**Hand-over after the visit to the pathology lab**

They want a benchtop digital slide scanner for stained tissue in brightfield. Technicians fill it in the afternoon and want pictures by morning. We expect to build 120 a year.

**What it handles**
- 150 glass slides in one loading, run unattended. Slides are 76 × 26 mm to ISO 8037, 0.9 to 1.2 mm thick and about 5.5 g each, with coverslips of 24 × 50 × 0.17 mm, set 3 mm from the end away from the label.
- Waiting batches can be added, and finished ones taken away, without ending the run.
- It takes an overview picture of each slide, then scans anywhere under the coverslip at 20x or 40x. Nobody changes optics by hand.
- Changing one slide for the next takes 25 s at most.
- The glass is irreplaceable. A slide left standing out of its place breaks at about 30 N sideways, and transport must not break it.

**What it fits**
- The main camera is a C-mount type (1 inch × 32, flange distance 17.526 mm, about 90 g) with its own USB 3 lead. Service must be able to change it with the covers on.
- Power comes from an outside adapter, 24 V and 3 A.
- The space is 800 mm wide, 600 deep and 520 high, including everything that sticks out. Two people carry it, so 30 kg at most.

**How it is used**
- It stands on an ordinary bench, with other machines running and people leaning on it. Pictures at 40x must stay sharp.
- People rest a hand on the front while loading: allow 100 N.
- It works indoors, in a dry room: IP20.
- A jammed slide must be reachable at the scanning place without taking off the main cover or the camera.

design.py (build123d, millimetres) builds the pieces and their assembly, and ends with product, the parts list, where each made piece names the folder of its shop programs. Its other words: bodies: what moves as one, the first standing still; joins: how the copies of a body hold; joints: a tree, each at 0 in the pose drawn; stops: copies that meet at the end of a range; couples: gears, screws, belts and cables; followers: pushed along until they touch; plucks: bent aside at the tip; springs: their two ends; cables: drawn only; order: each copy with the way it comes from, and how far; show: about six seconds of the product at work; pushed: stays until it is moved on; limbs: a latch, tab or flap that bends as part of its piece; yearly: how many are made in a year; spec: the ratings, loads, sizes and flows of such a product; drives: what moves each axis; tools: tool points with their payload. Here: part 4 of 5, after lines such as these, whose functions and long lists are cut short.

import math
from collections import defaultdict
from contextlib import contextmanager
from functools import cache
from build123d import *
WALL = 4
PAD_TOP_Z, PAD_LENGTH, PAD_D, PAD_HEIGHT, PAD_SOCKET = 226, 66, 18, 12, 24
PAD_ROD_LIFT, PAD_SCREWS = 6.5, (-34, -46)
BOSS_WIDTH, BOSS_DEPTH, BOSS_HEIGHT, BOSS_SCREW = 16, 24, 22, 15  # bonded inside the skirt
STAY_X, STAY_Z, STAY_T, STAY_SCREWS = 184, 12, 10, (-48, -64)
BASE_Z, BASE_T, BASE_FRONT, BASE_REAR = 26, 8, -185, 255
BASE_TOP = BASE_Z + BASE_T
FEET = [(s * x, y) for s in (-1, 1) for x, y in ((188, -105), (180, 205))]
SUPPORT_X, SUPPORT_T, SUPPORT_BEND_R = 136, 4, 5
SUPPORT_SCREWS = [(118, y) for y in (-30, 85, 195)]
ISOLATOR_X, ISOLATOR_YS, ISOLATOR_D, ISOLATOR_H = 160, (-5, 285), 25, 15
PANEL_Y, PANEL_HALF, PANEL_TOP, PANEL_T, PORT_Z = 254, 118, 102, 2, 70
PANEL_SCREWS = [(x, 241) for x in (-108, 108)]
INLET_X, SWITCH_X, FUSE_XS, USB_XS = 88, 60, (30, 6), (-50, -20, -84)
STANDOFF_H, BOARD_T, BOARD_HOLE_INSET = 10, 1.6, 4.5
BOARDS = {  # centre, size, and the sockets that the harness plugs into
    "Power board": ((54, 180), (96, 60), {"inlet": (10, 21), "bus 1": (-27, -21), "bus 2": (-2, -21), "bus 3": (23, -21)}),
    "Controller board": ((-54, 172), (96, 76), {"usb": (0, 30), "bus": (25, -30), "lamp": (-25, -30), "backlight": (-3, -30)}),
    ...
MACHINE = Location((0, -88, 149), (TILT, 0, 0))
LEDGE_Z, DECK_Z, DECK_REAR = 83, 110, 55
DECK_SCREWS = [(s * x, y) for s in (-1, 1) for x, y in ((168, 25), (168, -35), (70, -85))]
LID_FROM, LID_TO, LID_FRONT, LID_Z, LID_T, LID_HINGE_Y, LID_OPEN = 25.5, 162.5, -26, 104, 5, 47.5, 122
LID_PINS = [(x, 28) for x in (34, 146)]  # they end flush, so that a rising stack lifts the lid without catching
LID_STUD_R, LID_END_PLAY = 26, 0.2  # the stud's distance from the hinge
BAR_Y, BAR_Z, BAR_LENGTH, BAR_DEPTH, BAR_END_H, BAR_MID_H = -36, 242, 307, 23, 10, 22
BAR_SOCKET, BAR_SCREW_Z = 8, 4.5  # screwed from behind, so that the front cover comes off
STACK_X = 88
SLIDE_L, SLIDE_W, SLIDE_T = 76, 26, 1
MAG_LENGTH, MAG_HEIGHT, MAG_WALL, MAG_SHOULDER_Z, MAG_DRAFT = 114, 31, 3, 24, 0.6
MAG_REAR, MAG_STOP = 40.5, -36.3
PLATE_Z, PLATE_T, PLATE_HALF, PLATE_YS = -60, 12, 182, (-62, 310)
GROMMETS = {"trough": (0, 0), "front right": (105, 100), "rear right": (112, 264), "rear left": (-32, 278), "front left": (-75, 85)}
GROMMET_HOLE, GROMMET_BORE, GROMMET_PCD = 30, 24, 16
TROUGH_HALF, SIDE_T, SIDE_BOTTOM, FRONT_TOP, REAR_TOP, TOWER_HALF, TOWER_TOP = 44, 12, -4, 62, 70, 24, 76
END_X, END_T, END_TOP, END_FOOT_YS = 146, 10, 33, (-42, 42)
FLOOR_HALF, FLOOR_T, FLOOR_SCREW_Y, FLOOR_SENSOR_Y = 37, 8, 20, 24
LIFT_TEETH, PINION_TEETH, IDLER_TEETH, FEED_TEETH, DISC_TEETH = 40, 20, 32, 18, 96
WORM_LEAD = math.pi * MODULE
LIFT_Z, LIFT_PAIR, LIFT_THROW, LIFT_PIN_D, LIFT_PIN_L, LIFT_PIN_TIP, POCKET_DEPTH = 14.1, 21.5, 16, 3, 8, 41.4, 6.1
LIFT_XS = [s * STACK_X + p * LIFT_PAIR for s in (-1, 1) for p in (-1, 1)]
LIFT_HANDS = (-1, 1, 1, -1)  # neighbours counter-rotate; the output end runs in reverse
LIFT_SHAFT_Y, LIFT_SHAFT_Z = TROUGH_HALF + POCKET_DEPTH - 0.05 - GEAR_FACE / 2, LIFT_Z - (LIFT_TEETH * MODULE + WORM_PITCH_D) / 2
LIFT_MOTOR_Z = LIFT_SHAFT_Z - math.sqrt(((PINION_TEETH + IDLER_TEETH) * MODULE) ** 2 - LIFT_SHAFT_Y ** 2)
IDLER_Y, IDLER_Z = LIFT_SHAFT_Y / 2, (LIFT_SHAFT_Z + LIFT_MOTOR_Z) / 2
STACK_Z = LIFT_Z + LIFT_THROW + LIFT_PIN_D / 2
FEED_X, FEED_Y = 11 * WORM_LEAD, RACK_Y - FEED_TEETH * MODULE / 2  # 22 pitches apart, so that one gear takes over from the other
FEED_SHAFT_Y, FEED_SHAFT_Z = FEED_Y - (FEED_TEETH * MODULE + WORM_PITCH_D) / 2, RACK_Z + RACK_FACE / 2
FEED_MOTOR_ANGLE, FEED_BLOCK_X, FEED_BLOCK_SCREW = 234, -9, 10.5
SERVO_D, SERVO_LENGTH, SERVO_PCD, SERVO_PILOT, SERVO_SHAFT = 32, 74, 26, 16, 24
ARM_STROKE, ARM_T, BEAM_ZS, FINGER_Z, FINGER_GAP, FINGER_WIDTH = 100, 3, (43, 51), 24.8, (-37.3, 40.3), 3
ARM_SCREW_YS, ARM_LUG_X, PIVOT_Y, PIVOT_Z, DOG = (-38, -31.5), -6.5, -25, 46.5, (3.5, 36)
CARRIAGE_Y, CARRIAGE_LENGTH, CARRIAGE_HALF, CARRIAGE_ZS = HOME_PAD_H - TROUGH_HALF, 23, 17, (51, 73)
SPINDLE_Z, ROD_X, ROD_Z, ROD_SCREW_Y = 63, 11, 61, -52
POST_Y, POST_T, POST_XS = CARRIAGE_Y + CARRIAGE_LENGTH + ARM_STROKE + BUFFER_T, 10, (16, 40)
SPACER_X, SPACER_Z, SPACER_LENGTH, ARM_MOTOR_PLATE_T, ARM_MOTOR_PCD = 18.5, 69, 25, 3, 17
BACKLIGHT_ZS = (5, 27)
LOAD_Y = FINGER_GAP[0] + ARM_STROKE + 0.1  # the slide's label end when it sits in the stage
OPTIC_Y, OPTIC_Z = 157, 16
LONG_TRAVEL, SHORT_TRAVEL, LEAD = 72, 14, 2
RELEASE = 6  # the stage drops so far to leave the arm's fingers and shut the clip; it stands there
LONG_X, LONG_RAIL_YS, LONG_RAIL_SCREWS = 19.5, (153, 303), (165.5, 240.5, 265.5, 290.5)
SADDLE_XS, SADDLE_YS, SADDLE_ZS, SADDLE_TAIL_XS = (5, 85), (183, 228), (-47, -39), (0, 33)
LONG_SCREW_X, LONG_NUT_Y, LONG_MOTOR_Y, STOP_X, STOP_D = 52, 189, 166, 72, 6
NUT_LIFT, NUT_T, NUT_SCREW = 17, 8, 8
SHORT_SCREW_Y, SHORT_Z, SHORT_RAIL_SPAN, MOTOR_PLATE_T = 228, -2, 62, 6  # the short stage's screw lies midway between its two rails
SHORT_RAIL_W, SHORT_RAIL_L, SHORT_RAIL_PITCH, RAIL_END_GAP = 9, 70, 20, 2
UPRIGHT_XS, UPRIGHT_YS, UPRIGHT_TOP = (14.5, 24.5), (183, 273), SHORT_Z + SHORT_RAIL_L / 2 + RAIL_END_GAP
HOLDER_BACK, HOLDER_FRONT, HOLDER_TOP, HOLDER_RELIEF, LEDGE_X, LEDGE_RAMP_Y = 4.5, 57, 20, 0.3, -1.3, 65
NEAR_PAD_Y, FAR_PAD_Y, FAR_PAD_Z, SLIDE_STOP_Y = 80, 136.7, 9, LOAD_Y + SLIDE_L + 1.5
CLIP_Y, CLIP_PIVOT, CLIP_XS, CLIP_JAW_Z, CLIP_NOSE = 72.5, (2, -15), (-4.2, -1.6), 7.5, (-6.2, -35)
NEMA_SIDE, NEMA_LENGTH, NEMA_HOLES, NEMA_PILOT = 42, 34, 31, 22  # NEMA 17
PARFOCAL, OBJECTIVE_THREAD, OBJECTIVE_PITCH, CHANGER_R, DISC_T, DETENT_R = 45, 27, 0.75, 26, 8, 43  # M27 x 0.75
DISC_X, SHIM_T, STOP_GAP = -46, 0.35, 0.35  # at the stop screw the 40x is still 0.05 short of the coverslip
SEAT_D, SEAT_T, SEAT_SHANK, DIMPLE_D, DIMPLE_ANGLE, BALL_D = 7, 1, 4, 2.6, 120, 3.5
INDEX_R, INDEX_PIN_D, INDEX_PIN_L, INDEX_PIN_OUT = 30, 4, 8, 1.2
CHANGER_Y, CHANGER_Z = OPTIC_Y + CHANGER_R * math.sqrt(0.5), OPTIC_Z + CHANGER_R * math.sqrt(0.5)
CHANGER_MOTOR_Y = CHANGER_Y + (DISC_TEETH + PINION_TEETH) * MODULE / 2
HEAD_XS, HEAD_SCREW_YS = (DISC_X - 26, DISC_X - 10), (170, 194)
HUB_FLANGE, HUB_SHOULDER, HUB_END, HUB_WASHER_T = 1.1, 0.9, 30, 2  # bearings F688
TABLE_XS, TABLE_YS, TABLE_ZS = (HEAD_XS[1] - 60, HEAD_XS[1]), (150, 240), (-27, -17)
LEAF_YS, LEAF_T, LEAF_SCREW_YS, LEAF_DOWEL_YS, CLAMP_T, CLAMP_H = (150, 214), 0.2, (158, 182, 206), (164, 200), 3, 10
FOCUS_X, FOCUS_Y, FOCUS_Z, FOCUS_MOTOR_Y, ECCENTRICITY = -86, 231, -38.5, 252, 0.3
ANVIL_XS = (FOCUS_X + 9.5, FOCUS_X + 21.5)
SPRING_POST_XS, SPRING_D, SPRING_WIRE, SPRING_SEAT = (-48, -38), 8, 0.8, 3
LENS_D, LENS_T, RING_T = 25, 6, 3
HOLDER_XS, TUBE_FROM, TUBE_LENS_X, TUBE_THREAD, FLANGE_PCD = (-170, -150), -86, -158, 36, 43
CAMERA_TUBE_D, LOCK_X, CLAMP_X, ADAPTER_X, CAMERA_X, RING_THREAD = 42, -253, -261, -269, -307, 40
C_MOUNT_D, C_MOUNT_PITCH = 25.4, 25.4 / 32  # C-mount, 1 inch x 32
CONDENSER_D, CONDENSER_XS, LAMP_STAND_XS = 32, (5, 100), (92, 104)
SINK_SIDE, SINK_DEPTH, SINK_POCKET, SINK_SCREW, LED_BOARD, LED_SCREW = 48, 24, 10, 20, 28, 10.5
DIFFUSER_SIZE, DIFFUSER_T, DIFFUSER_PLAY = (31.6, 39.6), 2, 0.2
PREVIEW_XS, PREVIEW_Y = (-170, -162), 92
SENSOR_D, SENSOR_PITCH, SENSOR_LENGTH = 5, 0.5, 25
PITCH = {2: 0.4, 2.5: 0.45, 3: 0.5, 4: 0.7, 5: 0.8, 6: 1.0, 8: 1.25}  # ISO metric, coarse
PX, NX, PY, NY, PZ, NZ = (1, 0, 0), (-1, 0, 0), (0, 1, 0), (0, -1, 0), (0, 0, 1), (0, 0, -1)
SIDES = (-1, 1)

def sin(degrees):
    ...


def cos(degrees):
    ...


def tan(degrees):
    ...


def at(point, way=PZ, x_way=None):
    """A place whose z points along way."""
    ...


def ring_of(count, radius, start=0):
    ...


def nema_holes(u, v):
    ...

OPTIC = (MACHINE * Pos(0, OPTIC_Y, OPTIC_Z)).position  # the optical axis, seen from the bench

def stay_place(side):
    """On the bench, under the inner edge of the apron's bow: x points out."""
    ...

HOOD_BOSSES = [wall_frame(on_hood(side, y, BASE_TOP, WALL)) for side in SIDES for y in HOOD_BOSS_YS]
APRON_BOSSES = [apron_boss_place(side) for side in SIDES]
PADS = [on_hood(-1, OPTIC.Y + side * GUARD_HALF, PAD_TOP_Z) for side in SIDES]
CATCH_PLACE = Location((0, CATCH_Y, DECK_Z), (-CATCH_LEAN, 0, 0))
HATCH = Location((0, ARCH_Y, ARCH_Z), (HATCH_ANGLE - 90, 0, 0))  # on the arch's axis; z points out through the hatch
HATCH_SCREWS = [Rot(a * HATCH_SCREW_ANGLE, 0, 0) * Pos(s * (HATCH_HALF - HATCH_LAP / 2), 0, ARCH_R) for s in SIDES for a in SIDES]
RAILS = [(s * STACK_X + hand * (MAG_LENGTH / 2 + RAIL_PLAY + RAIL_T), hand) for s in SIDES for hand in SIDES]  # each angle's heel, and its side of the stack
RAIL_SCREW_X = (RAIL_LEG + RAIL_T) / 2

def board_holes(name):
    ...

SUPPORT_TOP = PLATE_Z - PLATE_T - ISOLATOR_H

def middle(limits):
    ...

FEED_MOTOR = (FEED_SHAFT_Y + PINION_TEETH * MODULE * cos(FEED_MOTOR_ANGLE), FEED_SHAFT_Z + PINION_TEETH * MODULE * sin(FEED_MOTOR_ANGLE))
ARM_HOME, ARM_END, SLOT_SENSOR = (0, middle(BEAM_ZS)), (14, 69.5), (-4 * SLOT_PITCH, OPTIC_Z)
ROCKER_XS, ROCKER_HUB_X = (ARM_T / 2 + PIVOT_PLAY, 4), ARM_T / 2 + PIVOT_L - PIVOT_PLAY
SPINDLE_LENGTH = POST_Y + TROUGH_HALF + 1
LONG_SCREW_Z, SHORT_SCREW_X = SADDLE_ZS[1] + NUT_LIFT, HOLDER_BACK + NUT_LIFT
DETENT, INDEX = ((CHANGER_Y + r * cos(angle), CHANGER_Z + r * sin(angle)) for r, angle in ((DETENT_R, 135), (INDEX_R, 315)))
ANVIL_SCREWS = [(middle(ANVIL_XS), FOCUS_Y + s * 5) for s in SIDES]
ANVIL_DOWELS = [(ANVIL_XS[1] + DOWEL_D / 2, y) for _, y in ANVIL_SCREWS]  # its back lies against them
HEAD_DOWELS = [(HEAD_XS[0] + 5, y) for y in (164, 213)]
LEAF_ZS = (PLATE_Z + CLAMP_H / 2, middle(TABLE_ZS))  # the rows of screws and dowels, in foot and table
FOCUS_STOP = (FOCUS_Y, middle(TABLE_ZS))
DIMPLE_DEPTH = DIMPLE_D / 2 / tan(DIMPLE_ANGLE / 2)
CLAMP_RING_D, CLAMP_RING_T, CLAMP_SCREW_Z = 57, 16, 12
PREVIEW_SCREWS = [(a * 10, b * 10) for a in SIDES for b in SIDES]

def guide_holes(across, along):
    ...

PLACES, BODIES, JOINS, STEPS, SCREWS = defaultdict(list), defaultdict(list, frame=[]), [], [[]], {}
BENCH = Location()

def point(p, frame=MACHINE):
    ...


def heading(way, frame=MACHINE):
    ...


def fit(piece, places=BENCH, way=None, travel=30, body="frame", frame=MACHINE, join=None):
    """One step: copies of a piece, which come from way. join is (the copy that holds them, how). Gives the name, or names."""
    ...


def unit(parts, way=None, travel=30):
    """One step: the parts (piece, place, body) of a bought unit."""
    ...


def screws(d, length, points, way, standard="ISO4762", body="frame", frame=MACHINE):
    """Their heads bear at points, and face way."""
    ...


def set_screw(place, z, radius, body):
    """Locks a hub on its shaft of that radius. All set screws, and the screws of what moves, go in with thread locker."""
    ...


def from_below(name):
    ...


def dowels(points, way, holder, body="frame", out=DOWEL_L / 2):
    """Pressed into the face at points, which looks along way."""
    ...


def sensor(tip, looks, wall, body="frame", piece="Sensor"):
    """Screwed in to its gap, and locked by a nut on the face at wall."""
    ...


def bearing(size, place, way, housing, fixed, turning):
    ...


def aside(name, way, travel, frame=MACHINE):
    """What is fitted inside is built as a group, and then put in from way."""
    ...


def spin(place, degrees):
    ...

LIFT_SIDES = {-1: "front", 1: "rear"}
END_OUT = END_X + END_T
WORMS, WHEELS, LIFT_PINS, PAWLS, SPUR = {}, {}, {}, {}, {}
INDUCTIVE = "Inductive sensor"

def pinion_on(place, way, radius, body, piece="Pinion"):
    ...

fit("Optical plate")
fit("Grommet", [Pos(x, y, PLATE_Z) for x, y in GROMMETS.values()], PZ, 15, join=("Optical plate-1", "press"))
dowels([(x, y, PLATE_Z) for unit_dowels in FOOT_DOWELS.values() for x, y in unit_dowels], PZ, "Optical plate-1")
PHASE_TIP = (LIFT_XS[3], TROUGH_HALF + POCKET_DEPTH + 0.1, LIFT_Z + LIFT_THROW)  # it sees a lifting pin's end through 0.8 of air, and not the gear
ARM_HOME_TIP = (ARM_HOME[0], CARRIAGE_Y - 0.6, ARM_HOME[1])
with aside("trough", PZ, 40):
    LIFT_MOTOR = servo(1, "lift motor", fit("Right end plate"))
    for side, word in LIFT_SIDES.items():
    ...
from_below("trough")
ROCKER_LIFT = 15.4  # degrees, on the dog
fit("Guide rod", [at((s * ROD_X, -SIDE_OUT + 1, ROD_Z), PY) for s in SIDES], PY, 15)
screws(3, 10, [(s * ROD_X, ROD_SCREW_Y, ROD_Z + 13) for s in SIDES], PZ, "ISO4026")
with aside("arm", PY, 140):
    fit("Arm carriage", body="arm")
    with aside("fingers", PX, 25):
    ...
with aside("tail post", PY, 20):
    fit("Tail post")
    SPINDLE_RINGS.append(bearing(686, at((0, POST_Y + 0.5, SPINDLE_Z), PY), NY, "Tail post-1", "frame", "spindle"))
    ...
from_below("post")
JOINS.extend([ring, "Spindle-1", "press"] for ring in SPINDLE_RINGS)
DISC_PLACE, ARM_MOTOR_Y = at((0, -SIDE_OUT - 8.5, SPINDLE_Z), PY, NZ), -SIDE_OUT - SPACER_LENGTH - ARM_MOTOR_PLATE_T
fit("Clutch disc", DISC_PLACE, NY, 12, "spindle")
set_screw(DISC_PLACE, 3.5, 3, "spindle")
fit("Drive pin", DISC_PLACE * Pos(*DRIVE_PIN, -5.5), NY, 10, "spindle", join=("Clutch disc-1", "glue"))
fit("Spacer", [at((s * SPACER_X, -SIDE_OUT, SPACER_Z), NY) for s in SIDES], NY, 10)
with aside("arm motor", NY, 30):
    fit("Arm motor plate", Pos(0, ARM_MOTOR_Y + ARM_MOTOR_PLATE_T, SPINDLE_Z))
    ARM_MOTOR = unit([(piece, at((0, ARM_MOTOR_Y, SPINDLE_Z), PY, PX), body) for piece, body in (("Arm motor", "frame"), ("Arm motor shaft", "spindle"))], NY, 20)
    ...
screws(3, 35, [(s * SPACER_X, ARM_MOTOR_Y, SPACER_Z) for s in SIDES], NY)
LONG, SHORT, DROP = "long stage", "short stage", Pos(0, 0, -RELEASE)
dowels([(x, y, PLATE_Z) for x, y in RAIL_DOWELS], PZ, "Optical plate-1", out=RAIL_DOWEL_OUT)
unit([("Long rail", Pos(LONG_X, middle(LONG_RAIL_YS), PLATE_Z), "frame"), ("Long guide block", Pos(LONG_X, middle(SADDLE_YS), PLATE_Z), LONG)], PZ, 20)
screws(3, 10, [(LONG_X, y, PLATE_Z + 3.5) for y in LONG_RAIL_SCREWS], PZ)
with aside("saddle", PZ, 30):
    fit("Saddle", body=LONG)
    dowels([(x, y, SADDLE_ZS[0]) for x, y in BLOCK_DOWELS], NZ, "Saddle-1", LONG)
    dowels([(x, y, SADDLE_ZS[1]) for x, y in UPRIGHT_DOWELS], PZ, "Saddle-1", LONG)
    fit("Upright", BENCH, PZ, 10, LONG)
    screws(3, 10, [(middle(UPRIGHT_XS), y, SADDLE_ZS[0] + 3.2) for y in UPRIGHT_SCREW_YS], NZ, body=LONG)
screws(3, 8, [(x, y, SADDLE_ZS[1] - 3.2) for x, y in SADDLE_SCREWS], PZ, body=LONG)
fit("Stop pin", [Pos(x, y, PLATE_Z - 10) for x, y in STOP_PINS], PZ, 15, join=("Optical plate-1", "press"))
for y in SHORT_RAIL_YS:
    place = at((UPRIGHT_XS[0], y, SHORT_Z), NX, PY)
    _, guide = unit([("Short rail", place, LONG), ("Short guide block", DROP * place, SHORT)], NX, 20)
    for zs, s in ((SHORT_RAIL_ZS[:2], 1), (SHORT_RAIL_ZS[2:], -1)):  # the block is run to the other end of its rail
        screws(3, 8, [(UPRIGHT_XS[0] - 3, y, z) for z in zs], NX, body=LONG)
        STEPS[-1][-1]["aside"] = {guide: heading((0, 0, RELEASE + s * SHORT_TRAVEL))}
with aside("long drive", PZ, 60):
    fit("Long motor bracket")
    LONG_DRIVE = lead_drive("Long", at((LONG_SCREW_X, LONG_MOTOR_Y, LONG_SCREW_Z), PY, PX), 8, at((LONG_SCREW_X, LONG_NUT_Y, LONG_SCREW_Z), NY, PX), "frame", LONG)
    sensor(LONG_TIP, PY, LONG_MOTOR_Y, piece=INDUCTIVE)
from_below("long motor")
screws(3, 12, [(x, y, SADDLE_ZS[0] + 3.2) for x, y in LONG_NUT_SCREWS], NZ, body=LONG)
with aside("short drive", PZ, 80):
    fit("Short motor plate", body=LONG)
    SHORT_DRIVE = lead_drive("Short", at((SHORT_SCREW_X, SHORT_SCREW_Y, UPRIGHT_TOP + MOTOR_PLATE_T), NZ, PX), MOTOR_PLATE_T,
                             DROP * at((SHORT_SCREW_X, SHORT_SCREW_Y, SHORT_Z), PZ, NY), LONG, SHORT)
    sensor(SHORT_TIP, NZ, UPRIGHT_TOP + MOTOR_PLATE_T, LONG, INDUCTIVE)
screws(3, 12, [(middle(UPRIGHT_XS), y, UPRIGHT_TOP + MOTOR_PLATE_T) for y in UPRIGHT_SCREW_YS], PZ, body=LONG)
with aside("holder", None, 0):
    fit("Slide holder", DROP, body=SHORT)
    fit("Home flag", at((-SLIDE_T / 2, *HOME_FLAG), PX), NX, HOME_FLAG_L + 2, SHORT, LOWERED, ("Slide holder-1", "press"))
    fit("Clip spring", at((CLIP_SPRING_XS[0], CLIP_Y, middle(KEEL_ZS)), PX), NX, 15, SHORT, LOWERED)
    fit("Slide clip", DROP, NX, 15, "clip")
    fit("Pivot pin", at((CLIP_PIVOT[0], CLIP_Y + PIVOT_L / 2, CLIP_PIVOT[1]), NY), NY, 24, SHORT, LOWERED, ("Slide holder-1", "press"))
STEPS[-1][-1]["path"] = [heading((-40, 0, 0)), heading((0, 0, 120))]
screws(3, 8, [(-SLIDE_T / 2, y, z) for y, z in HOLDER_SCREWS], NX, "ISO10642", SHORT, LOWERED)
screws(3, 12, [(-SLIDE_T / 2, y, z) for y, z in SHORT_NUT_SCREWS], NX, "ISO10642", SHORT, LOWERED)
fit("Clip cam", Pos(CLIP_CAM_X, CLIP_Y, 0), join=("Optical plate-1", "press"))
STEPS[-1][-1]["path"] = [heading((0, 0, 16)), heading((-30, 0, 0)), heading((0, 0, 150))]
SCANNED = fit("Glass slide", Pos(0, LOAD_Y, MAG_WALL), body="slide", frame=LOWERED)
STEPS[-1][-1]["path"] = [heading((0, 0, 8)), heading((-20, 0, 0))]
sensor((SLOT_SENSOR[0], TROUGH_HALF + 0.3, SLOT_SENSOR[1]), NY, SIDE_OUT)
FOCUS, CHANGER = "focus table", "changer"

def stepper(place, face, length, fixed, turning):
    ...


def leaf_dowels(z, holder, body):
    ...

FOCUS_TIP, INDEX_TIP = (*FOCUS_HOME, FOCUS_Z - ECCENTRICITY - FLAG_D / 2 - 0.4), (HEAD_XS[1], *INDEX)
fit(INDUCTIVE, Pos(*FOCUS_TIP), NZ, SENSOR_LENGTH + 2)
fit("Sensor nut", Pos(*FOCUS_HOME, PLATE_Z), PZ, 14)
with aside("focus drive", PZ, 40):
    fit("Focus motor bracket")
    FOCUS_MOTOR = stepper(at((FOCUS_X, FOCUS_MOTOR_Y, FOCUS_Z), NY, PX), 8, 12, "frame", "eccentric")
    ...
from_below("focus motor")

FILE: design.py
with aside("focus unit", PZ, 120):
    fit("Focus table", body=FOCUS)
    dowels([(x, y, TABLE_ZS[0]) for x, y in ANVIL_DOWELS], NZ, "Focus table-1", FOCUS)
    dowels([(x, y, TABLE_ZS[1]) for x, y in HEAD_DOWELS], PZ, "Focus table-1", FOCUS)
    fit("Focus anvil", BENCH, NZ, 10, FOCUS)
    screws(3, 12, [(x, y, TABLE_ZS[1] - 3.2) for x, y in ANVIL_SCREWS], PZ, body=FOCUS)
    fit("Focus head", BENCH, PZ, 10, FOCUS)
    screws(4, 16, [(middle(HEAD_XS), y, TABLE_ZS[0]) for y in HEAD_SCREW_YS], NZ, body=FOCUS)
    leaf_dowels(LEAF_ZS[1], "Focus table-1", FOCUS)
    for x, s in zip(TABLE_XS, SIDES):
        leaf, out = x + min(s, 0) * LEAF_T, x + s * (LEAF_T + CLAMP_T)
        fit("Focus leaf", Pos(leaf, 0, 0), (s, 0, 0), 10, FOCUS)
        for z, body in zip(LEAF_ZS[::-1], (FOCUS, "frame")):
            if body == "frame" and s < 0:
                with aside("flexure foot", PX, 20):
                    leaf_dowels(z, fit("Flexure foot"), body)
            fit("Leaf clamp", Pos(min(out, out - s * CLAMP_T), 0, z), (s, 0, 0), 10, body)
            screws(3, 8, [(out, y, z) for y in LEAF_SCREW_YS], (s, 0, 0), body=body)
    CHANGER_MOTOR = stepper(at((HEAD_XS[0], CHANGER_MOTOR_Y, CHANGER_Z), PX, PY), 12, 16, FOCUS, "changer motor")
    for x, s in zip(HEAD_XS, SIDES):
        bearing("F688", at((x + s * HUB_FLANGE, CHANGER_Y, CHANGER_Z), (-s, 0, 0)), (s, 0, 0), "Focus head-1", FOCUS, CHANGER)
        if s < 0:
            fit("Preload ring", at((x + 5 - HUB_FLANGE, CHANGER_Y, CHANGER_Z), PX), PX, 14, CHANGER)
    HUB = at((DISC_X - DISC_T, CHANGER_Y, CHANGER_Z), NX)
    with aside("changer", PX, 30):
        fit("Changer disc", at((DISC_X - DISC_T, CHANGER_Y, CHANGER_Z), PX, PY), body=CHANGER)
        fit("Changer shaft", HUB, NX, 10, CHANGER, join=("Changer disc-1", "press"))
        SEATS = fit("Detent seat", [at((DISC_X - DISC_T, CHANGER_Y + u, CHANGER_Z + v), NX) for u, v in ring_of(2, DETENT_R, 135)], NX, 8, CHANGER, join=("Changer disc-1", "press"))
        fit("Index pin", at((DISC_X - DISC_T - INDEX_PIN_OUT, *INDEX), PX), NX, 10, CHANGER, join=("Changer disc-1", "press"))
    HUB_BACK = at((HEAD_XS[0] - HUB_FLANGE, CHANGER_Y, CHANGER_Z), NX)
    fit("Hub washer", HUB_BACK, NX, 14, CHANGER)
    for z in (0, 4):  # the second locks the first
        fit("Changer nut", HUB_BACK * Pos(0, 0, HUB_WASHER_T + z), NX, 12, CHANGER)
    pinion_on(spin(at((DISC_X - DISC_T + 1, CHANGER_MOTOR_Y, CHANGER_Z), PX, PY), 279), PX, 2.49, "changer motor", "Changer pinion")
    SEAT_X = DISC_X - DISC_T - SEAT_T
    unit([("Ball plunger", at((SEAT_X - 0.2, *DETENT), PX), FOCUS), ("Plunger ball", Pos(SEAT_X + DIMPLE_DEPTH - BALL_D / 2 / sin(DIMPLE_ANGLE / 2), *DETENT), "detent ball")], NX, 22)
    sensor(INDEX_TIP, PX, HEAD_XS[0], FOCUS, INDUCTIVE)
    for piece, (u, v) in zip(("Objective 40x", "Objective 20x"), ring_of(2, CHANGER_R, 45)):
        fit("Parfocal shim", at((DISC_X, CHANGER_Y + u, CHANGER_Z + v), PX), PX, 8, CHANGER)
        fit(piece, at((DISC_X + SHIM_T, CHANGER_Y + u, CHANGER_Z + v), PX), PX, 8, CHANGER)
from_below("flexure")
fit("Focus spring", at((ANVIL_XS[1] - SPRING_SEAT, FOCUS_Y, FOCUS_Z), PX), PX, 10)
fit("Spring post", BENCH, PX, 15)
from_below("spring post")
screws(4, 16, [(TABLE_XS[1] + STOP_GAP + 16, *FOCUS_STOP)], PX, "ISO4026")  # the stop that saves leaves and slide in a knock

# ---------------------------------------------------------------- optics


def on_axis(x, way=NX):
    return at((x, OPTIC_Y, OPTIC_Z), way, PY)


with aside("lens tube", PZ, 80):
    fit("Tube holder")
    fit("Lens tube", on_axis(HOLDER_XS[1]), PX, 35)
    screws(3, 12, [(HOLDER_XS[1] + 5, OPTIC_Y + u, OPTIC_Z + v) for u, v in ring_of(4, FLANGE_PCD / 2, 45)], PX)
    fit("Tube lens", on_axis(TUBE_LENS_X), NX, 30)
    fit("Lens ring", on_axis(TUBE_LENS_X - LENS_T), NX, 20)
from_below("tube")
with aside("illuminator", PZ, 80):
    fit("Lamp stand")
    fit("Condenser tube", on_axis(CONDENSER_XS[0], PX), NX, 15)
    screws(4, 8, [(middle(LAMP_STAND_XS), OPTIC_Y, OPTIC_Z + CONDENSER_D / 2 + 7.98)], PZ, "ISO4026")
    for x, s, lens in zip(CONDENSER_XS, SIDES, ("Condenser lens", "Collector lens")):
        fit(lens, on_axis(x - s * (LENS_T + RING_T + 0.5), (s, 0, 0)), (s, 0, 0), 20)
        fit("Lens ring", on_axis(x - s * (RING_T + 0.5), (s, 0, 0)), (s, 0, 0), 12)
    LED_X = LAMP_STAND_XS[1] + SINK_POCKET
    with aside("lamp", PX, 20):
        fit("Heat sink", on_axis(LAMP_STAND_XS[1], PX))
        fit("LED board", on_axis(LED_X), NX, 15)
        screws(2, 6, [(LED_X - BOARD_T, OPTIC_Y + s * LED_SCREW, OPTIC_Z) for s in SIDES], NX)
        fit("Diffuser", on_axis(LAMP_STAND_XS[1] + DIFFUSER_PLAY, PX), NX, 10, join=("Heat sink-1", "glue"))
    screws(3, 25, [(LED_X + 6, OPTIC_Y + s * SINK_SCREW, OPTIC_Z) for s in SIDES], PX)
from_below("lamp")
fit("Preview bracket", BENCH, PZ, 20)
from_below("preview")
fit("Preview camera", at((PREVIEW_XS[1], PREVIEW_Y, OPTIC_Z), PX, PY), PZ, 40)
screws(3, 12, [(PREVIEW_XS[0], PREVIEW_Y + u, OPTIC_Z + v) for u, v in PREVIEW_SCREWS], NX)

# ---------------------------------------------------------------- base and electrics
for s, piece in zip(SIDES, ("Left support", "Right support")):
    fit("Isolator", [Pos(s * ISOLATOR_X, y, SUPPORT_TOP) for y in ISOLATOR_YS], NZ, 15)
    support_copy = fit(piece, at((s * SUPPORT_X - (s < 0) * SUPPORT_T, 0, 0), PX, PY), heading(NZ), 20, frame=BENCH)
    screws(6, 10, [(s * ISOLATOR_X, y, SUPPORT_TOP - SUPPORT_T) for y in ISOLATOR_YS], NZ)
    fit("Clinch nut", [Pos(s * x, y, BASE_TOP + SUPPORT_T) for x, y in SUPPORT_SCREWS], PZ, 5, frame=BENCH, join=(support_copy, "press"))
BOARD_Z = BASE_TOP + STANDOFF_H
with aside("base", NZ, 80, BENCH):
    fit("Base plate", Pos(0, 0, BASE_Z), frame=BENCH)
    fit("Foot", [Pos(x, y, 0) for x, y in FEET], NZ, 12, frame=BENCH)
    for s in SIDES:
        fit("Apron stay", stay_place(s), NZ, 10, frame=BENCH)
        screws(4, 16, [(x, 0, BASE_TOP) for x in STAY_SCREWS], PZ, frame=stay_place(s))
    with aside("rear panel", PZ, 20, BENCH):
        fit("Rear panel", at((0, PANEL_Y, 0), NY, PX), frame=BENCH)
        fit("Switch", at((SWITCH_X, PANEL_Y, PORT_Z), PY, PX), PY, 20, frame=BENCH, join=("Rear panel-1", "snap"))
        for nut, pieces, xs in (("Inlet nut", ["Inlet"], [INLET_X]), ("Fuse holder nut", ["Motor fuse holder", "Logic fuse holder"], FUSE_XS),
                                ("USB socket nut", ["USB socket", "USB 3 socket", "USB socket"], USB_XS)):
            for piece, x in zip(pieces, xs):
                fit(piece, at((x, PANEL_Y, PORT_Z), PY, PX), PY, 32, frame=BENCH)
            fit(nut, [at((x, PANEL_Y - PANEL_T, PORT_Z), NY, PZ) for x in xs], NY, 32, frame=BENCH)
    screws(4, 10, [(x, y, BASE_TOP + PANEL_T) for x, y in PANEL_SCREWS], PZ, frame=BENCH)
    for name, (centre, _, _) in BOARDS.items():
        fit("Standoff", [Pos(x, y, BASE_TOP) for x, y in board_holes(name)], PZ, 10, frame=BENCH)
        fit(name, Pos(*centre, BOARD_Z), PZ, 10, frame=BENCH)
        screws(3, 6, [(x, y, BOARD_Z + BOARD_T) for x, y in board_holes(name)], PZ, frame=BENCH)
screws(5, 16, [(s * x, y, BASE_Z) for s in SIDES for x, y in SUPPORT_SCREWS], NZ, frame=BENCH)

# ---------------------------------------------------------------- magazines and covers
for s, bodies in zip(SIDES, (("input stack", "next magazine"), ("output stack", "output stack"))):
    for k, body in enumerate(bodies):
        fit("Magazine", Pos(s * STACK_X, 0, STACK_Z + k * MAG_HEIGHT), PZ, 230 - 30 * k, body)
JOINS.append(["Magazine-5", "Magazine-4", "rests"])


def bosses(piece, places, cover):
    for place in places:
        boss = fit(piece, BENCH, NX, 15, frame=place, join=(cover, "glue"))
        fit("Insert", at((-BOSS_SCREW, 0, 0), NZ), NZ, 10, frame=place, join=(boss, "press"))


def boss_screws(places):
    screws(4, 16, [(place * Pos(-BOSS_SCREW, 0, -BASE_T)).position for place in places], NZ, frame=BENCH)


with aside("front cover", PZ, 260):
    bosses("Apron boss", APRON_BOSSES, fit("Apron", frame=BENCH))
    for s in SIDES:
        fit("Apron tab", BENCH, NX, 15, frame=stay_place(s), join=("Apron-1", "glue"))
    fit("Deck", BENCH, PZ, 20)
    fit("Tapping screw", [at((x, y, LEDGE_Z - WALL), NZ) for x, y in DECK_SCREWS], NZ, 15)
    fit("Lid catch", BENCH, PZ, 10, frame=MACHINE * CATCH_PLACE, join=("Deck-1", "glue"))
boss_screws(APRON_BOSSES)
for s in SIDES:
    screws(5, 16, [(0, 0, STAY_Z)], PX, "ISO7380", frame=stay_place(s))
LID_PIN_Z = LID_Z + LID_T / 2
for s, body in zip(SIDES, ("left lid", "right lid")):
    with aside(body, None, 0):
        lid = fit("Lid", Location((0, LID_HINGE_Y, LID_PIN_Z), (0, 90 - 90 * s, 0)), body=body)
        fit("Inner lid pin", at((s * (LID_FROM + 10), LID_HINGE_Y, LID_PIN_Z), (-s, 0, 0)), (-s, 0, 0), 12, body, join=(lid, "glue"))
        fit("Lid stud", at((s * LID_FROM, LID_HINGE_Y - LID_STUD_R, LID_PIN_Z), (-s, 0, 0)), (-s, 0, 0), 8, body, join=(lid, "glue"))
        fit("Lid bumper", [Pos(s * x, y, LID_Z) for x, y in LID_PINS], NZ, 8, body, join=(lid, "glue"))
    STEPS[-1][-1].update(turn={"at": point((s * (LID_FROM - 2), LID_HINGE_Y, LID_PIN_Z)), "axis": heading((0, -s, 0)), "angle": 3},  # the inner pin goes in aslant
                         path=[heading((s * 4, 0, 0.2)), heading((0, 0, 150))])
    fit("Outer lid pin", at((s * (LID_TO - 10), LID_HINGE_Y, LID_PIN_Z), (s, 0, 0)), (s, 0, 0), 32, body, join=(lid, "glue"))
with aside("hood", PZ, 450, BENCH):
    bosses("Hood boss", HOOD_BOSSES, fit("Hood", frame=BENCH))
    fit("Hatch frame", BENCH, NZ, 30, frame=HATCH, join=("Hood-1", "glue"))
    for place in HATCH_SCREWS:
        fit("Insert", Pos(0, 0, -WALL), PZ, 14, frame=HATCH * place, join=("Hatch frame-1", "press"))
    with aside("guard", NX, 30, BENCH):
        fit("Guard", Pos(PADS[0].from_local_coords((0, -PAD_SOCKET, PAD_ROD_LIFT))), frame=BENCH)
        for pad in PADS:
            fit("Guard pad", BENCH, NY, 30, frame=pad.location, join=("Guard-1", "weld"))  # TIG, round the rod
    for pad in PADS:
        screws(3, 10, [(0, y, -WALL) for y in PAD_SCREWS], NZ, "ISO7380", frame=pad.location)
boss_screws(HOOD_BOSSES)
fit("Hatch", BENCH, PZ, 30, frame=HATCH)
for place in HATCH_SCREWS:
    screws(4, 10, [(0, 0, 0)], PZ, "ISO7380", frame=HATCH * place)
fit("Bar", Pos(0, BAR_Y, BAR_Z), PZ, 15)
screws(3, 20, [(x - hand * RAIL_SCREW_X, BAR_Y + BAR_DEPTH / 2, BAR_Z + BAR_SCREW_Z) for x, hand in RAILS], PY, "ISO7380")
fit("Camera tube", on_axis(HOLDER_XS[0]), NX, 70)
fit("Lock ring", spin(on_axis(LOCK_X), 40), NX, 20)
set_screw(spin(on_axis(LOCK_X), 40), 4.5, RING_THREAD / 2, "frame")
fit("Clamp ring", on_axis(CLAMP_X), NX, 12)
with aside("camera", NX, 12):
    fit("Camera adapter", on_axis(ADAPTER_X))
    fit("Camera", at((CAMERA_X, OPTIC.Y, OPTIC.Z), NX, NY), NX, 8, frame=BENCH)
for x, y in ring_of(3, 1):
    screws(4, 8, [(x * (CAMERA_TUBE_D / 2 + 7.97), y * (CAMERA_TUBE_D / 2 + 7.97), CLAMP_SCREW_Z)], (x, y, 0), "ISO4026", frame=MACHINE * on_axis(CLAMP_X))


# ================================================================ the product
def made(name, material, finish, **more):
    return {name: {"folder": name.lower().replace(" ", "_").replace("-", "_"), "material": material, "finish": finish, **more}}


def bought(name, what, finish=None, material=None, grams=None, threads=(), **more):
    given = {"finish": finish, "material": material, "grams": grams, "threads": list(threads)}
    return {name: {"bought": what, **{key: value for key, value in given.items() if value}, **more}}


def thread(male, d, pitch, z0, z1, x=0, y=0):
    return {"male": male, "d": d, "pitch": pitch, "from": [x, y, z0], "to": [x, y, z1]}


def tapped_face(holes, d, z0, z1):
    return [thread(False, d, PITCH[d], z0, z1, x, y) for x, y in holes]


ALU, SHEET_ALU, ACETAL, BRASS, STAINLESS, SPRING_STEEL = "aluminium 6061-T6", "aluminium 5052-H32", "acetal (POM)", "brass C360", "stainless steel 303", "stainless spring steel 301"
WHITE, BLACK, SILVER, GREY = "#dcdcda paint", "#181818 anodised aluminium", "anodised aluminium", "#8c8d8c anodised aluminium"
SERVO = "planetary gear servomotor 32 mm, 24 V 8 W, 400 rpm, 0.1 N m, with encoder"
DC_MOTOR = "DC motor 26 mm, 24 V 4 W, 2400 rpm, 0.015 N m, with encoder"
STEPPER = "NEMA 17 stepper motor 0.9 deg, 24 V 0.8 A, 0.22 N m, 32 mm shaft"
LEAD_SET = "NEMA 17 stepper motor 24 V 0.8 A with Tr8x2 lead screw {} and anti-backlash nut"
LONG_GUIDE, SHORT_GUIDE = (f"linear guide {size}, {length} long, preload Z1" for size, length in (("MGN12H", 150), ("MGN9H", SHORT_RAIL_L)))
PLUNGER = "ball plunger M6, 8 N"
NEMA_THREADS = tapped_face(nema_holes(0, 0), 3, 0, -4.5)
RING_MALE, LONG_SCREW_LENGTH, SHORT_SCREW_LENGTH = thread(True, OBJECTIVE_THREAD, OBJECTIVE_PITCH, 0, RING_T), 110, 66
CONDENSER_LENGTH, CAMERA_TUBE_LENGTH = CONDENSER_XS[1] - CONDENSER_XS[0], HOLDER_XS[0] - ADAPTER_X - 1

PIECES = {}

for entry in [
    made("Hood", "ABS", WHITE), made("Apron", "ABS", WHITE), made("Deck", "PA12", WHITE), made("Bar", "PA12", "#b0005c paint"), made("Lid", "acrylic", "clear"),
    made("Hatch", "ABS", WHITE), made("Hatch frame", "ABS", "#dcdcda plastic"), made("Diffuser", "acrylic", "opal white plastic"),
    made("Lid catch", "stainless steel 304", "stainless steel", flexible=True), made("Guard", "stainless steel 304", "stainless steel"), made("Guard pad", "stainless steel 304", "stainless steel"),
    *[made(name, "ABS", "#dcdcda plastic") for name in ("Hood boss", "Apron boss", "Apron tab")], made("Apron stay", ALU, SILVER),
    made("Base plate", SHEET_ALU, BLACK), made("Rear panel", SHEET_ALU, SILVER), *[made(name, "mild steel S235", "zinc steel") for name in ("Left support", "Right support")],
    *[made(name, "FR4", "green plastic") for name in (*BOARDS, "LED board")],
    *[made(name, ALU, SILVER) for name in ("Optical plate", "Left end plate", "Right end plate", "Front plate", "Rear plate", "Trough floor", "Feed bearing block", "Tail post",
                                           "Arm motor plate", "Nut bracket", "Long motor bracket", "Short motor plate", "Spring post", "Focus motor bracket", "Clutch disc")],
    *[made(name, ALU, BLACK) for name in ("Saddle", "Upright", "Slide holder", "Flexure foot", "Focus table", "Focus head", "Changer disc", "Tube holder", "Lamp stand", "Heat sink",
                                          "Preview bracket")],
    *[made(name, "aluminium 6063-T6", GREY) for name in ("Left rail", "Right rail")],
    *[made(name, ACETAL, "white plastic") for name in ("Left-hand lifting gear", "Right-hand lifting gear", "Idler", "Feed gear", "Rocking plate", "Stack pawl")],
    made("Slide clip", ACETAL, "black plastic"),
    *[made(name, BRASS, "brass") for name in ("Left-hand worm", "Right-hand worm", "Pinion", "Changer pinion", "Preload ring", "Hub washer")],
    *[made(name, STAINLESS, "stainless steel") for name in ("Gear axle", "Lift shaft", "Feed shaft", "Pivot pin", "Eccentric", "Clip cam")],
    *[made(name, "stainless steel 420", "stainless steel") for name in ("Focus anvil", "Detent seat", "Clutch sleeve")],
    *[made(name, "stainless steel 304", "stainless steel") for name in ("Slide arm", "Leaf clamp", "Focus spring", "Clip spring")],
    made("Clutch spring", "stainless steel 304", "stainless steel", flexible=True),
    made("Focus leaf", SPRING_STEEL, "stainless steel", flexible=True),
    made("Magazine", "ABS", "black plastic"),
    made("Spindle", "stainless steel 304", "stainless steel", threads=[thread(True, 8, PITCH[8], 0, SPINDLE_LENGTH)]),
    made("Changer shaft", STAINLESS, "stainless steel", threads=[thread(True, 8, PITCH[8], 20, HUB_END)]),
    made("Lens ring", ALU, BLACK, threads=[RING_MALE]),
    made("Lens tube", ALU, BLACK, threads=[thread(True, TUBE_THREAD, 1, 19.5, 30), thread(False, OBJECTIVE_THREAD, OBJECTIVE_PITCH, 13.6, 30)]),
    made("Condenser tube", ALU, BLACK, threads=[thread(False, OBJECTIVE_THREAD, OBJECTIVE_PITCH, *zs) for zs in ((0, 3.9), (CONDENSER_LENGTH - 3.9, CONDENSER_LENGTH))]),
    made("Camera tube", ALU, SILVER, threads=[thread(False, TUBE_THREAD, 1, 0, 11), thread(True, RING_THREAD, 1, CAMERA_TUBE_LENGTH - 13, CAMERA_TUBE_LENGTH)]),
    made("Lock ring", ALU, BLACK, threads=[thread(False, RING_THREAD, 1, 2, LOCK_X - CLAMP_X)]),
    made("Clamp ring", ALU, SILVER, threads=[thread(False, RING_THREAD, 1, 0, CLAMP_X - ADAPTER_X)]),
    made("Camera adapter", ALU, BLACK, threads=[thread(True, C_MOUNT_D, C_MOUNT_PITCH, ADAPTER_X - CAMERA_X + 1.2, ADAPTER_X - CAMERA_X + 4)]),
    made("Arm carriage", ACETAL, "white plastic", threads=[{"male": False, "d": 8, "pitch": PITCH[8], "from": [0, CARRIAGE_Y, SPINDLE_Z], "to": [0, CARRIAGE_Y + CARRIAGE_LENGTH, SPINDLE_Z]}]),

    *[bought(name, f"{standard} M{d}x{length}") for name, (standard, d, length) in SCREWS.items()],
    bought("Tapping screw", "TAPPING 2.9x13"), bought("Insert", "INSERT M4x8"), bought("Clinch nut", "CLINCH M5"), bought("Changer nut", "ISO4035 M8"),
    bought("Sensor nut", "ISO4035 M5x0.5"),
    bought("Lifting pin", "knurled pin 3x8", "stainless steel", "stainless steel 430"),  # magnetic, for the phase sensor
    bought("Cross pin", "spring pin 2x12, ISO 8752", "blackened steel", "spring steel"), bought("Lid stud", "round-head pin 2x6, ISO 8746", "stainless steel", STAINLESS),
    bought("Dowel", "ISO2338 3x10"), bought("Trough dowel", "ISO2338 3x16"), bought("Index pin", "ISO2338 4x8"), bought("Drive pin", "ISO2338 2x12"),
    bought("Buffer", "self-adhesive foam washer 6x10x2", "black rubber", "foam"), bought("Parfocal shim", "parfocal shim 27x30, from a set of 0.05 to 0.7", "stainless steel", "stainless steel 304"),
    bought("Feed gear pin", "ISO2338 4x26"), bought("Dog", "ISO2338 3x20"), bought("Stop pin", "ISO2338 6x28"), bought("Home flag", "ISO2338 6x12"),
    bought("Inner lid pin", "ISO2338 2x14"), bought("Outer lid pin", "ISO2338 2x28"), bought("Lid bumper", f"ISO2338 2x{LID_T}"),
    *[entry for ring in ("inner", "outer") for entry in (bought(f"Bearing 686 {ring} ring", "BEARING 686"),
                                                         bought(f"Bearing F688 {ring} ring", "flanged ball bearing F688, 8x16x5", "steel", "bearing steel 100Cr6"))],
    bought("Cam bearing", "BEARING 6800"),  # its outer ring rolls on the anvil, but is drawn in one with the inner
    bought("Bush", "sintered bronze flanged bush 6x8x10", "bronze", "phosphor bronze"),
    bought("Shaft collar", "shaft collar 6x12x8", "stainless steel", STAINLESS, threads=[{"male": False, "d": 3, "pitch": 0.5, "from": [-6, 0, 4], "to": [-3, 0, 4]}]),
    bought("Guide rod", "hardened ground shaft 6x145", "chrome", "hardened shaft steel"), bought("Spacer", "spacer sleeve 3.2x6x25", "aluminium", ALU),
    bought("Standoff", "hexagon standoff M3x10, male and female", "brass", BRASS, threads=[thread(True, 3, 0.5, 0, -6), thread(False, 3, 0.5, STANDOFF_H, STANDOFF_H - 7)]),
    bought("Foot", "machine foot 36 mm, M8", "black plastic", "PA6", 30, [thread(True, 8, PITCH[8], BASE_Z, BASE_TOP)]),
    bought("Isolator", "rubber isolator 25x15, 55 Shore A, M6 stud and M6 socket", "black rubber", "rubber NR", 24, [thread(True, 6, 1, ISOLATOR_H, ISOLATOR_H + 10), thread(False, 6, 1, 0, 7)]),
    bought("Grommet", "split cable entry bush 30 mm, six ways", "black plastic", "TPE"),
    bought("Servomotor", SERVO, "steel", grams=255, threads=tapped_face(ring_of(4, SERVO_PCD / 2), 3, 0, -7)), bought("Servomotor shaft", SERVO, "steel"),
    bought("Arm motor", DC_MOTOR, "steel", grams=72, threads=tapped_face(ring_of(2, ARM_MOTOR_PCD / 2), 2, 0, -4)), bought("Arm motor shaft", DC_MOTOR, "steel"),
    bought("Stepper motor", STEPPER, "black paint", grams=220, threads=NEMA_THREADS), bought("Stepper shaft", STEPPER, "steel"),
    *[entry for word, length in (("Long", LONG_SCREW_LENGTH), ("Short", SHORT_SCREW_LENGTH)) for entry in (
        bought(f"{word} stage motor", LEAD_SET.format(length), "black paint", grams=220, threads=NEMA_THREADS),
        bought(f"{word} lead screw", LEAD_SET.format(length), "stainless steel"),
        bought(f"{word} lead nut", LEAD_SET.format(length), "brass", grams=12, threads=tapped_face(ring_of(2, NUT_SCREW), 3, 0, 3.5)))],
    bought("Long rail", LONG_GUIDE, "steel", grams=98), bought("Long guide block", LONG_GUIDE, "steel", grams=54, threads=tapped_face(guide_holes(20, 20), 3, 13, 9.2)),
    bought("Short rail", SHORT_GUIDE, "steel", grams=27), bought("Short guide block", SHORT_GUIDE, "steel", grams=26, threads=tapped_face(guide_holes(15, 16), 3, 10, 6.2)),
    *[bought(name, f"{kind}, 24 V, NPN", "stainless steel", grams=3, threads=[thread(True, SENSOR_D, SENSOR_PITCH, 0, -SENSOR_LENGTH)])
      for name, kind in (("Sensor", "optical proximity sensor M5, fixed focus"), (INDUCTIVE, "inductive proximity sensor M5, flush, 1.5 mm"))],
    bought("Ball plunger", PLUNGER, "steel", grams=2, threads=[thread(True, 6, 1, 0, -15)]), bought("Plunger ball", PLUNGER, "steel"),
    *[bought(f"Objective {power}x", f"plan-apochromat objective {power}x/{aperture} with sprung nose", "chrome", grams=150, threads=[thread(True, OBJECTIVE_THREAD, OBJECTIVE_PITCH, 0, -5)])
      for power, aperture in ((20, 0.8), (40, 0.95))],
    bought("Tube lens", "achromat 25 mm, f 164.5", "clear", "glass"),
    *[bought(name, "aspheric condenser lens 25 mm, f 17.5", "clear", "glass") for name in ("Condenser lens", "Collector lens")],
    bought("Camera", "C-mount camera 2448 x 2048, USB 3", "black paint", grams=90, threads=[thread(False, C_MOUNT_D, C_MOUNT_PITCH, 0, 5)]),
    bought("Preview camera", "USB camera with 8 mm lens and ring light, 5 V 1 W", "black paint", grams=45, threads=tapped_face(PREVIEW_SCREWS, 3, 0, 5)),
    bought("Backlight", "LED backlight 82x34, 24 V 1 W", "white plastic", grams=25,
           threads=[{"male": False, "d": 3, "pitch": 0.5, "from": [0, 0, z], "to": [-5, 0, z]} for z in BACKLIGHT_ZS]),
    bought("Glass slide", "microscope slide 76x26x1 with coverslip 24x50", "clear", "glass", 5.5),
    bought("Inlet", "JACK 5.5x2.1"), bought("Inlet nut", "ISO4035 M8x1"), bought("Switch", "SWITCH rocker"), bought("Fuse holder nut", "ISO4035 M12x1"),
    *[bought(f"{rail} fuse holder", f"panel fuse holder with fuse 5x20, T {amps} A", "black plastic", grams=8, threads=[thread(True, 12, 1, 0, -11)]) for rail, amps in (("Motor", 1.25), ("Logic", 0.5))],
    *[bought(f"{kind} socket", f"panel socket {kind} type B, M18x1", "black plastic", grams=10, threads=[thread(True, 18, 1, 0, -12)]) for kind in ("USB", "USB 3")],
    bought("USB socket nut", "lock nut M18x1", "black plastic", "PA6", threads=[thread(False, 18, 1, 0, 4)]),
]:
    PIECES.update(entry)


def joint(name, kind, on, moves, where, axis, span=None, **more):
    return {"name": name, "type": kind, "on": on, "moves": moves, "at": point(where), "axis": heading(axis), **({"range": span} if span else {}), **more}


def wheel_joint(side, k):
    return f"{LIFT_SIDES[side]} lifting gear {k + 1}"


def couple(follows, drive, ratio, follower, driver, **more):
    return {"follows": follows, "drive": drive, "ratio": ratio, "between": [follower, driver], **more}


FEED_ENDS = [s * (END_X - MAG_LENGTH / 2) for s in SIDES]
FEED_RATIO = 360 / WORM_LEAD  # degrees of the worm shaft for each mm of the magazine
FEED_OUT = STACK_X * FEED_RATIO
SHORT_ENDS = [RELEASE + s * SHORT_TRAVEL for s in SIDES]
SLIDE_MIDDLE = (0, LOAD_Y + SLIDE_L / 2, OPTIC_Z - RELEASE)
LIFT_SHAFTS = {-1: "lift", 1: "rear lift shaft"}
JOINTS = [
    # Twenty turns of the worms are half a turn of the lifting gears, which is one magazine. The lift turns on without end; its range is one cycle
    joint("lift", "hinge", "frame", "front lift shaft", (0, -LIFT_SHAFT_Y, LIFT_SHAFT_Z), PX, [0, 180 * LIFT_TEETH], after={"feed": FEED_OUT, "left lid": LID_OPEN, "right lid": LID_OPEN}),
    joint("rear lift shaft", "hinge", "frame", "rear lift shaft", (0, LIFT_SHAFT_Y, LIFT_SHAFT_Z), PX),
    *[joint(wheel_joint(side, k), "hinge", "frame", wheel_joint(side, k), (LIFT_XS[k], side * LIFT_SHAFT_Y, LIFT_Z), (0, LIFT_HANDS[k], 0)) for side, k in WHEELS],
    *[joint(f"{word} idler", "hinge", "frame", f"{word} idler", (END_OUT + 3, side * IDLER_Y, IDLER_Z), PX) for side, word in LIFT_SIDES.items()],
    joint("lift motor", "hinge", "frame", "lift motor", (END_X, 0, LIFT_MOTOR_Z), PX),
    joint("input stack", "slide", "frame", "input stack", (-STACK_X, 0, STACK_Z), PZ, [-STACK_Z, 0]),
    # The next magazine rides on the lowest until the rising pins take it over.
    joint("next magazine", "slide", "frame", "next magazine", (-STACK_X, 0, STACK_Z + MAG_HEIGHT), PZ, [-MAG_HEIGHT, 0]),
    joint("output stack", "slide", "frame", "output stack", (STACK_X, 0, STACK_Z), PZ, [0, STACK_Z]),  # its magazines lie loose on each other
    joint("magazine", "slide", "output stack", "magazine in the trough", (0, 0, 0), PX, FEED_ENDS),  # it lies on the floor until the output pins lift it
    *[joint(f"{word} feed gear", "hinge", "frame", f"{word} feed gear", (s * FEED_X, FEED_Y, FEED_SHAFT_Z), NZ) for s, word in zip(SIDES, ("left", "right"))],
    joint("feed", "hinge", "frame", "feed shaft", (FEED_BLOCK_X, *FEED_AXIS), PX, [x * FEED_RATIO for x in FEED_ENDS]),
    joint("feed motor", "hinge", "frame", "feed motor", (-END_X, *FEED_MOTOR), PX),
    joint("arm", "slide", "frame", "arm", (0, CARRIAGE_Y + CARRIAGE_LENGTH / 2, ROD_Z), PY, [0, ARM_STROKE]),
    joint("spindle", "hinge", "frame", "spindle", (0, -TROUGH_HALF, SPINDLE_Z), PY),
    joint("rocking plate", "hinge", "arm", "rocking plate", ((ROCKER_XS[0] + ROCKER_HUB_X) / 2, PIVOT_Y, PIVOT_Z), PX, [-ROCKER_LIFT, 0]),
    joint("stage long", "slide", "frame", LONG, (LONG_X, middle(SADDLE_YS), SADDLE_ZS[0]), PY, [0, LONG_TRAVEL]),
    joint("long lead screw", "hinge", "frame", "long lead screw", (LONG_SCREW_X, LONG_MOTOR_Y, LONG_SCREW_Z), PY),
    joint("stage short", "slide", LONG, SHORT, (HOLDER_BACK, SHORT_SCREW_Y, SHORT_Z - RELEASE), PZ, SHORT_ENDS),
    joint("short lead screw", "hinge", LONG, "short lead screw", (SHORT_SCREW_X, SHORT_SCREW_Y, UPRIGHT_TOP + MOTOR_PLATE_T), PZ),
    joint("slide", "slide", SHORT, "slide", SLIDE_MIDDLE, PY, [MAG_STOP - LOAD_Y, SLIDE_STOP_Y - LOAD_Y - SLIDE_L], comes_out=True, holds_by=["Slide clip-1", SCANNED], after={"stage short": RELEASE}),
    joint("clip", "hinge", SHORT, "clip", (CLIP_PIVOT[0], CLIP_Y, CLIP_PIVOT[1] - RELEASE), PY, [-3, 0]),
    joint("focus", "hinge", "frame", "eccentric", (FOCUS_X, FOCUS_MOTOR_Y, FOCUS_Z), PY, [-90, 90]),
    joint("focus table", "slide", "frame", FOCUS, (TABLE_XS[0] - LEAF_T / 2, middle(LEAF_YS), FOCUS_Z), PX, [-ECCENTRICITY, ECCENTRICITY], flexes="Focus leaf-1"),
    joint("changer", "hinge", FOCUS, CHANGER, (middle(HEAD_XS), CHANGER_Y, CHANGER_Z), PX, [0, 180]),
    joint("changer motor", "hinge", FOCUS, "changer motor", (HEAD_XS[0], CHANGER_MOTOR_Y, CHANGER_Z), PX),
    joint("detent", "slide", FOCUS, "detent ball", (DISC_X - DISC_T, *DETENT), PX, [-0.55, 0.2]),
    *[joint(body, "hinge", "frame", body, (s * STACK_X, LID_HINGE_Y, LID_PIN_Z), NX, [0, LID_OPEN], holds_by="hand") for s, body in zip(SIDES, ("left lid", "right lid"))],
]
SPUR_RATIO = PINION_TEETH / IDLER_TEETH
COUPLES = [
    couple("front idler", "lift", -SPUR_RATIO, SPUR["front idler"], SPUR["front lift shaft"]),
    couple("lift motor", "front idler", -1 / SPUR_RATIO, SPUR["lift motor"], SPUR["front idler"]),
    couple("rear idler", "lift motor", -SPUR_RATIO, SPUR["rear idler"], SPUR["lift motor"]),
    couple("rear lift shaft", "rear idler", -1 / SPUR_RATIO, SPUR["rear lift shaft"], SPUR["rear idler"]),
    *[couple(wheel_joint(side, k), LIFT_SHAFTS[side], 1 / LIFT_TEETH, WHEELS[side, k], WORMS[side, k]) for side, k in WHEELS],
    couple("left feed gear", "feed", 1 / FEED_TEETH, "Feed gear-1", FEED_WORMS[0]),
    couple("right feed gear", "feed", 1 / FEED_TEETH, "Feed gear-2", FEED_WORMS[1]),
    couple("magazine", "left feed gear", FEED_TEETH / FEED_RATIO, "Magazine-1", "Feed gear-1"),
    couple("feed motor", "feed", -1, SPUR["feed motor"], SPUR["feed shaft"]),
    couple("spindle", "arm", -360 / PITCH[8], "Spindle-1", "Arm carriage-1"),
    couple("long lead screw", "stage long", -360 / LEAD, *LONG_DRIVE[1:], unit=True),
    couple("short lead screw", "stage short", -360 / LEAD, *SHORT_DRIVE[1:], unit=True),
    couple("changer motor", "changer", -DISC_TEETH / PINION_TEETH, SPUR["changer motor"], "Changer disc-1"),
]

# ================================================================ cables
def socket(board, name, dx=0, height=34):
    """The last two corners of a lead that comes down into a socket."""
    (x, y), _, sockets = BOARDS[board + " board"]
    return [(x + sockets[name][0] + dx, y + sockets[name][1], BOARD_Z + BOARD_T + z) for z in (height, 0)]


def leaning(*corners):
    return [point(corner) for corner in corners]


def grommet(name, seat, above=22):
    """Two corners, either side of the optical plate; seat is the lead's place on the clock in the bush."""
    x, y = GROMMETS[name][0] + GROMMET_PCD / 2 * sin(30 * seat), GROMMETS[name][1] + GROMMET_PCD / 2 * cos(30 * seat)
    return leaning((x, y, PLATE_Z + above), (x, y, PLATE_Z - PLATE_T - 14))


def run(d, corners, body="frame"):
    """Points and headings of straights through corners, with bends of up to five diameters."""
    corners = [Vector(*corner) for corner in corners]
    ways = [(b - a).normalized() for a, b in zip(corners, corners[1:])]
    wants = [0] + [5 * d * tan(a.get_angle(b) / 2) for a, b in zip(ways, ways[1:])] + [0]
    shares = [min(1, ((b - a).length - 0.5) / max(u + v, 0.1)) for a, b, u, v in zip(corners, corners[1:], wants, wants[1:])]
    stations = [(corners[0], ways[0])]
    for k in range(1, len(ways)):
        setback = wants[k] * min(shares[k - 1:k + 1])
        stations += [(corners[k] - ways[k - 1] * setback, ways[k - 1]), (corners[k] + ways[k] * setback, ways[k])]
    return [[body, [round(v, 2) for v in p], [round(v, 4) for v in way]] for p, way in stations + [(corners[-1], ways[-1])]]


def cable(d, corners, finish="black rubber", carried=None):
    """carried is (body, corners) of the part that moves; a free loop joins it to the rest."""
    return {"d": d, "finish": finish, "through": (run(d, carried[1], carried[0]) if carried else []) + run(d, corners)}


def tail(tip, looks, length=14):
    """Where a sensor's lead starts, and its first corner."""
    return leaning(*[tuple(Vector(tip) - Vector(looks) * (SENSOR_LENGTH + k)) for k in (0, length)])


def beside_tube(corners):
    return [(x, OPTIC.Y + y, OPTIC.Z + z) for x, y, z in corners]


def to_panel(x):
    """The last corners of a lead that ends in a socket of the rear panel."""
    return [(x, 172, 112), (x, 205, PORT_Z), (x, USB_BACK, PORT_Z)]


SERVO_LEAD, STEPPER_LEAD, SENSOR_LEAD, PAIR, USB_LEAD, USB3_LEAD, BUS_LEAD, PANEL_WIRE = 4, 3.5, 2, 2.5, 3.5, 5, 4, 1.6
SERVO_BACK, NEMA_HALF, SHORT_MOTOR_TOP = END_X - SERVO_LENGTH, NEMA_SIDE / 2, UPRIGHT_TOP + MOTOR_PLATE_T + NEMA_LENGTH
INLET_BACK, SWITCH_BACK, FUSE_BACK, USB_BACK = (PANEL_Y - depth for depth in (13, 17.1, 30, 24))
CAMERA_LEAD = [(CAMERA_X - 63.6, 9.5, 4.5), (CAMERA_X - 63.6, 42, 4.5), (LOCK_X - 14, 36, 0), (LOCK_X + 12, 24, 0), (-198, 24, 0)]  # angled plugs; in through the gap round the tube
TRIGGER_LEAD = [(CAMERA_X - 62.5, -10, 3), (CAMERA_X - 62.5, -40, 3), (LOCK_X - 10, -35, 0), (LOCK_X + 12, -24, 0), (-196, -24, 0)]
POWER_IN = [socket("Power", "inlet", dx, PORT_Z - BOARD_Z - BOARD_T) for dx in (-3.96, 0, 3.96)]

# Supply: an outside adapter gives 24 V 3 A at the inlet. The switch cuts both rails, and so all drives; the machine has no stop button.
#   VM   24 V, fuse 1 (T 1.25 A): all motors. Three steppers take 0.25 A each, and the changer's or one of the feeder's motors 0.3 A at most.
#   V24  24 V, fuse 2 (T 0.5 A): sensors 0.15 A, backlight 0.04 A, and the converters 0.12 A. The adapter's 3 A open either fuse.
#   5 V  1 A, from a converter on each of the three control boards: controllers, encoders, and the lamp's three LEDs of 0.09 A.
#   The bus leads (6 x 0.34 mm2) carry VM, V24, ground and I2C from the power board to the other three; their JST VH plugs fit no other socket.
# Feeder board: a 3.6 A bridge with a current limit each for the lift, feed and arm motors (6 cores with their encoders, by which a stall halts lift or feed);
#   inputs for the sensors input, output, phase, slot, arm home and arm end (3 cores each). The arm's encoder only slows it: it creeps onto its stop until the
#   clutch slips, and has jammed if the count runs 3 mm past the stroke without that end's sensor. Feed and lift run only while arm home is on.
# Stepper board: a 1.5 A microstepping driver each for long, short, focus and changer (4 cores), each with its own enable, so that the changer's
#   is cold while its detent holds; inputs for their home sensors; the camera's trigger (2 cores), which fires once the stage has stopped on a field.
# Controller board: USB from the rear panel; switches for the lamp (4 cores) and the backlight (2 cores).
# Each camera is fed by the computer through a socket of its own in the rear panel: USB 3 (5 V 0.9 A) for the main one, USB 2 (5 V 0.5 A) for the preview.
# The worms and lead screws hold their loads, so there are no brakes; there is no fan.
CABLES = [
    cable(SERVO_LEAD, [*leaning((SERVO_BACK, 0, LIFT_MOTOR_Z)), *grommet("trough", 3, LIFT_MOTOR_Z - PLATE_Z), *socket("Feeder", "lift")]),
    cable(SERVO_LEAD, [*leaning((-SERVO_BACK, *FEED_MOTOR), (-52, *FEED_MOTOR), (-40, -70, -36)), *grommet("trough", 9), *socket("Feeder", "feed")]),
    cable(SERVO_LEAD, [*leaning((0, ARM_MOTOR_Y - 33, SPINDLE_Z - 11), (0, ARM_MOTOR_Y - 33, -4), (0, -66, -38)), *grommet("trough", 5), *socket("Feeder", "arm")]),
    cable(SENSOR_LEAD, [*tail(ARM_HOME_TIP, PY), *leaning((8, -86, -6), (8, -62, -34)), *grommet("trough", 7, 26), (-24, -52, 60), (-100, -20, 70), (-106, 40, 86), *socket("Feeder", "arm home", height=40)], "grey rubber"),
    cable(SENSOR_LEAD, [*tail((-STACK_X, FLOOR_SENSOR_Y, -0.5), PZ), *grommet("trough", 11), *socket("Feeder", "input", height=46)], "grey rubber"),
    cable(SENSOR_LEAD, [*tail((STACK_X, FLOOR_SENSOR_Y, -0.5), PZ), *leaning((50, FLOOR_SENSOR_Y, -39)), *grommet("trough", 1), *socket("Feeder", "output", height=52)], "grey rubber"),
    cable(SENSOR_LEAD, [*tail((SLOT_SENSOR[0], TROUGH_HALF + 0.3, SLOT_SENSOR[1]), NY), *leaning((-24, 85, -30)), *grommet("front left", 3), *socket("Feeder", "slot")], "grey rubber"),
    cable(SENSOR_LEAD, [*tail(PHASE_TIP, NY), *grommet("front right", 5), (104, 62, 104), (60, 70, 96), *socket("Feeder", "phase", height=46)], "grey rubber"),
    cable(SENSOR_LEAD, [*tail((ARM_END[0], POST_Y + 0.5, ARM_END[1]), NY), *leaning((70, 116, 69)), *grommet("front right", 7, 60), *socket("Feeder", "arm end", height=40)], "grey rubber"),
    cable(PAIR, [*leaning((POST_XS[0], 104, 10), (70, 100, 10)), *grommet("front right", 9, 36), *socket("Controller", "backlight", height=44)]),
    cable(STEPPER_LEAD, [*leaning((LONG_SCREW_X + NEMA_HALF, LONG_MOTOR_Y - 30, LONG_SCREW_Z), (86, 122, LONG_SCREW_Z)), *grommet("front right", 11, 26), *socket("Stepper", "long", height=24)]),
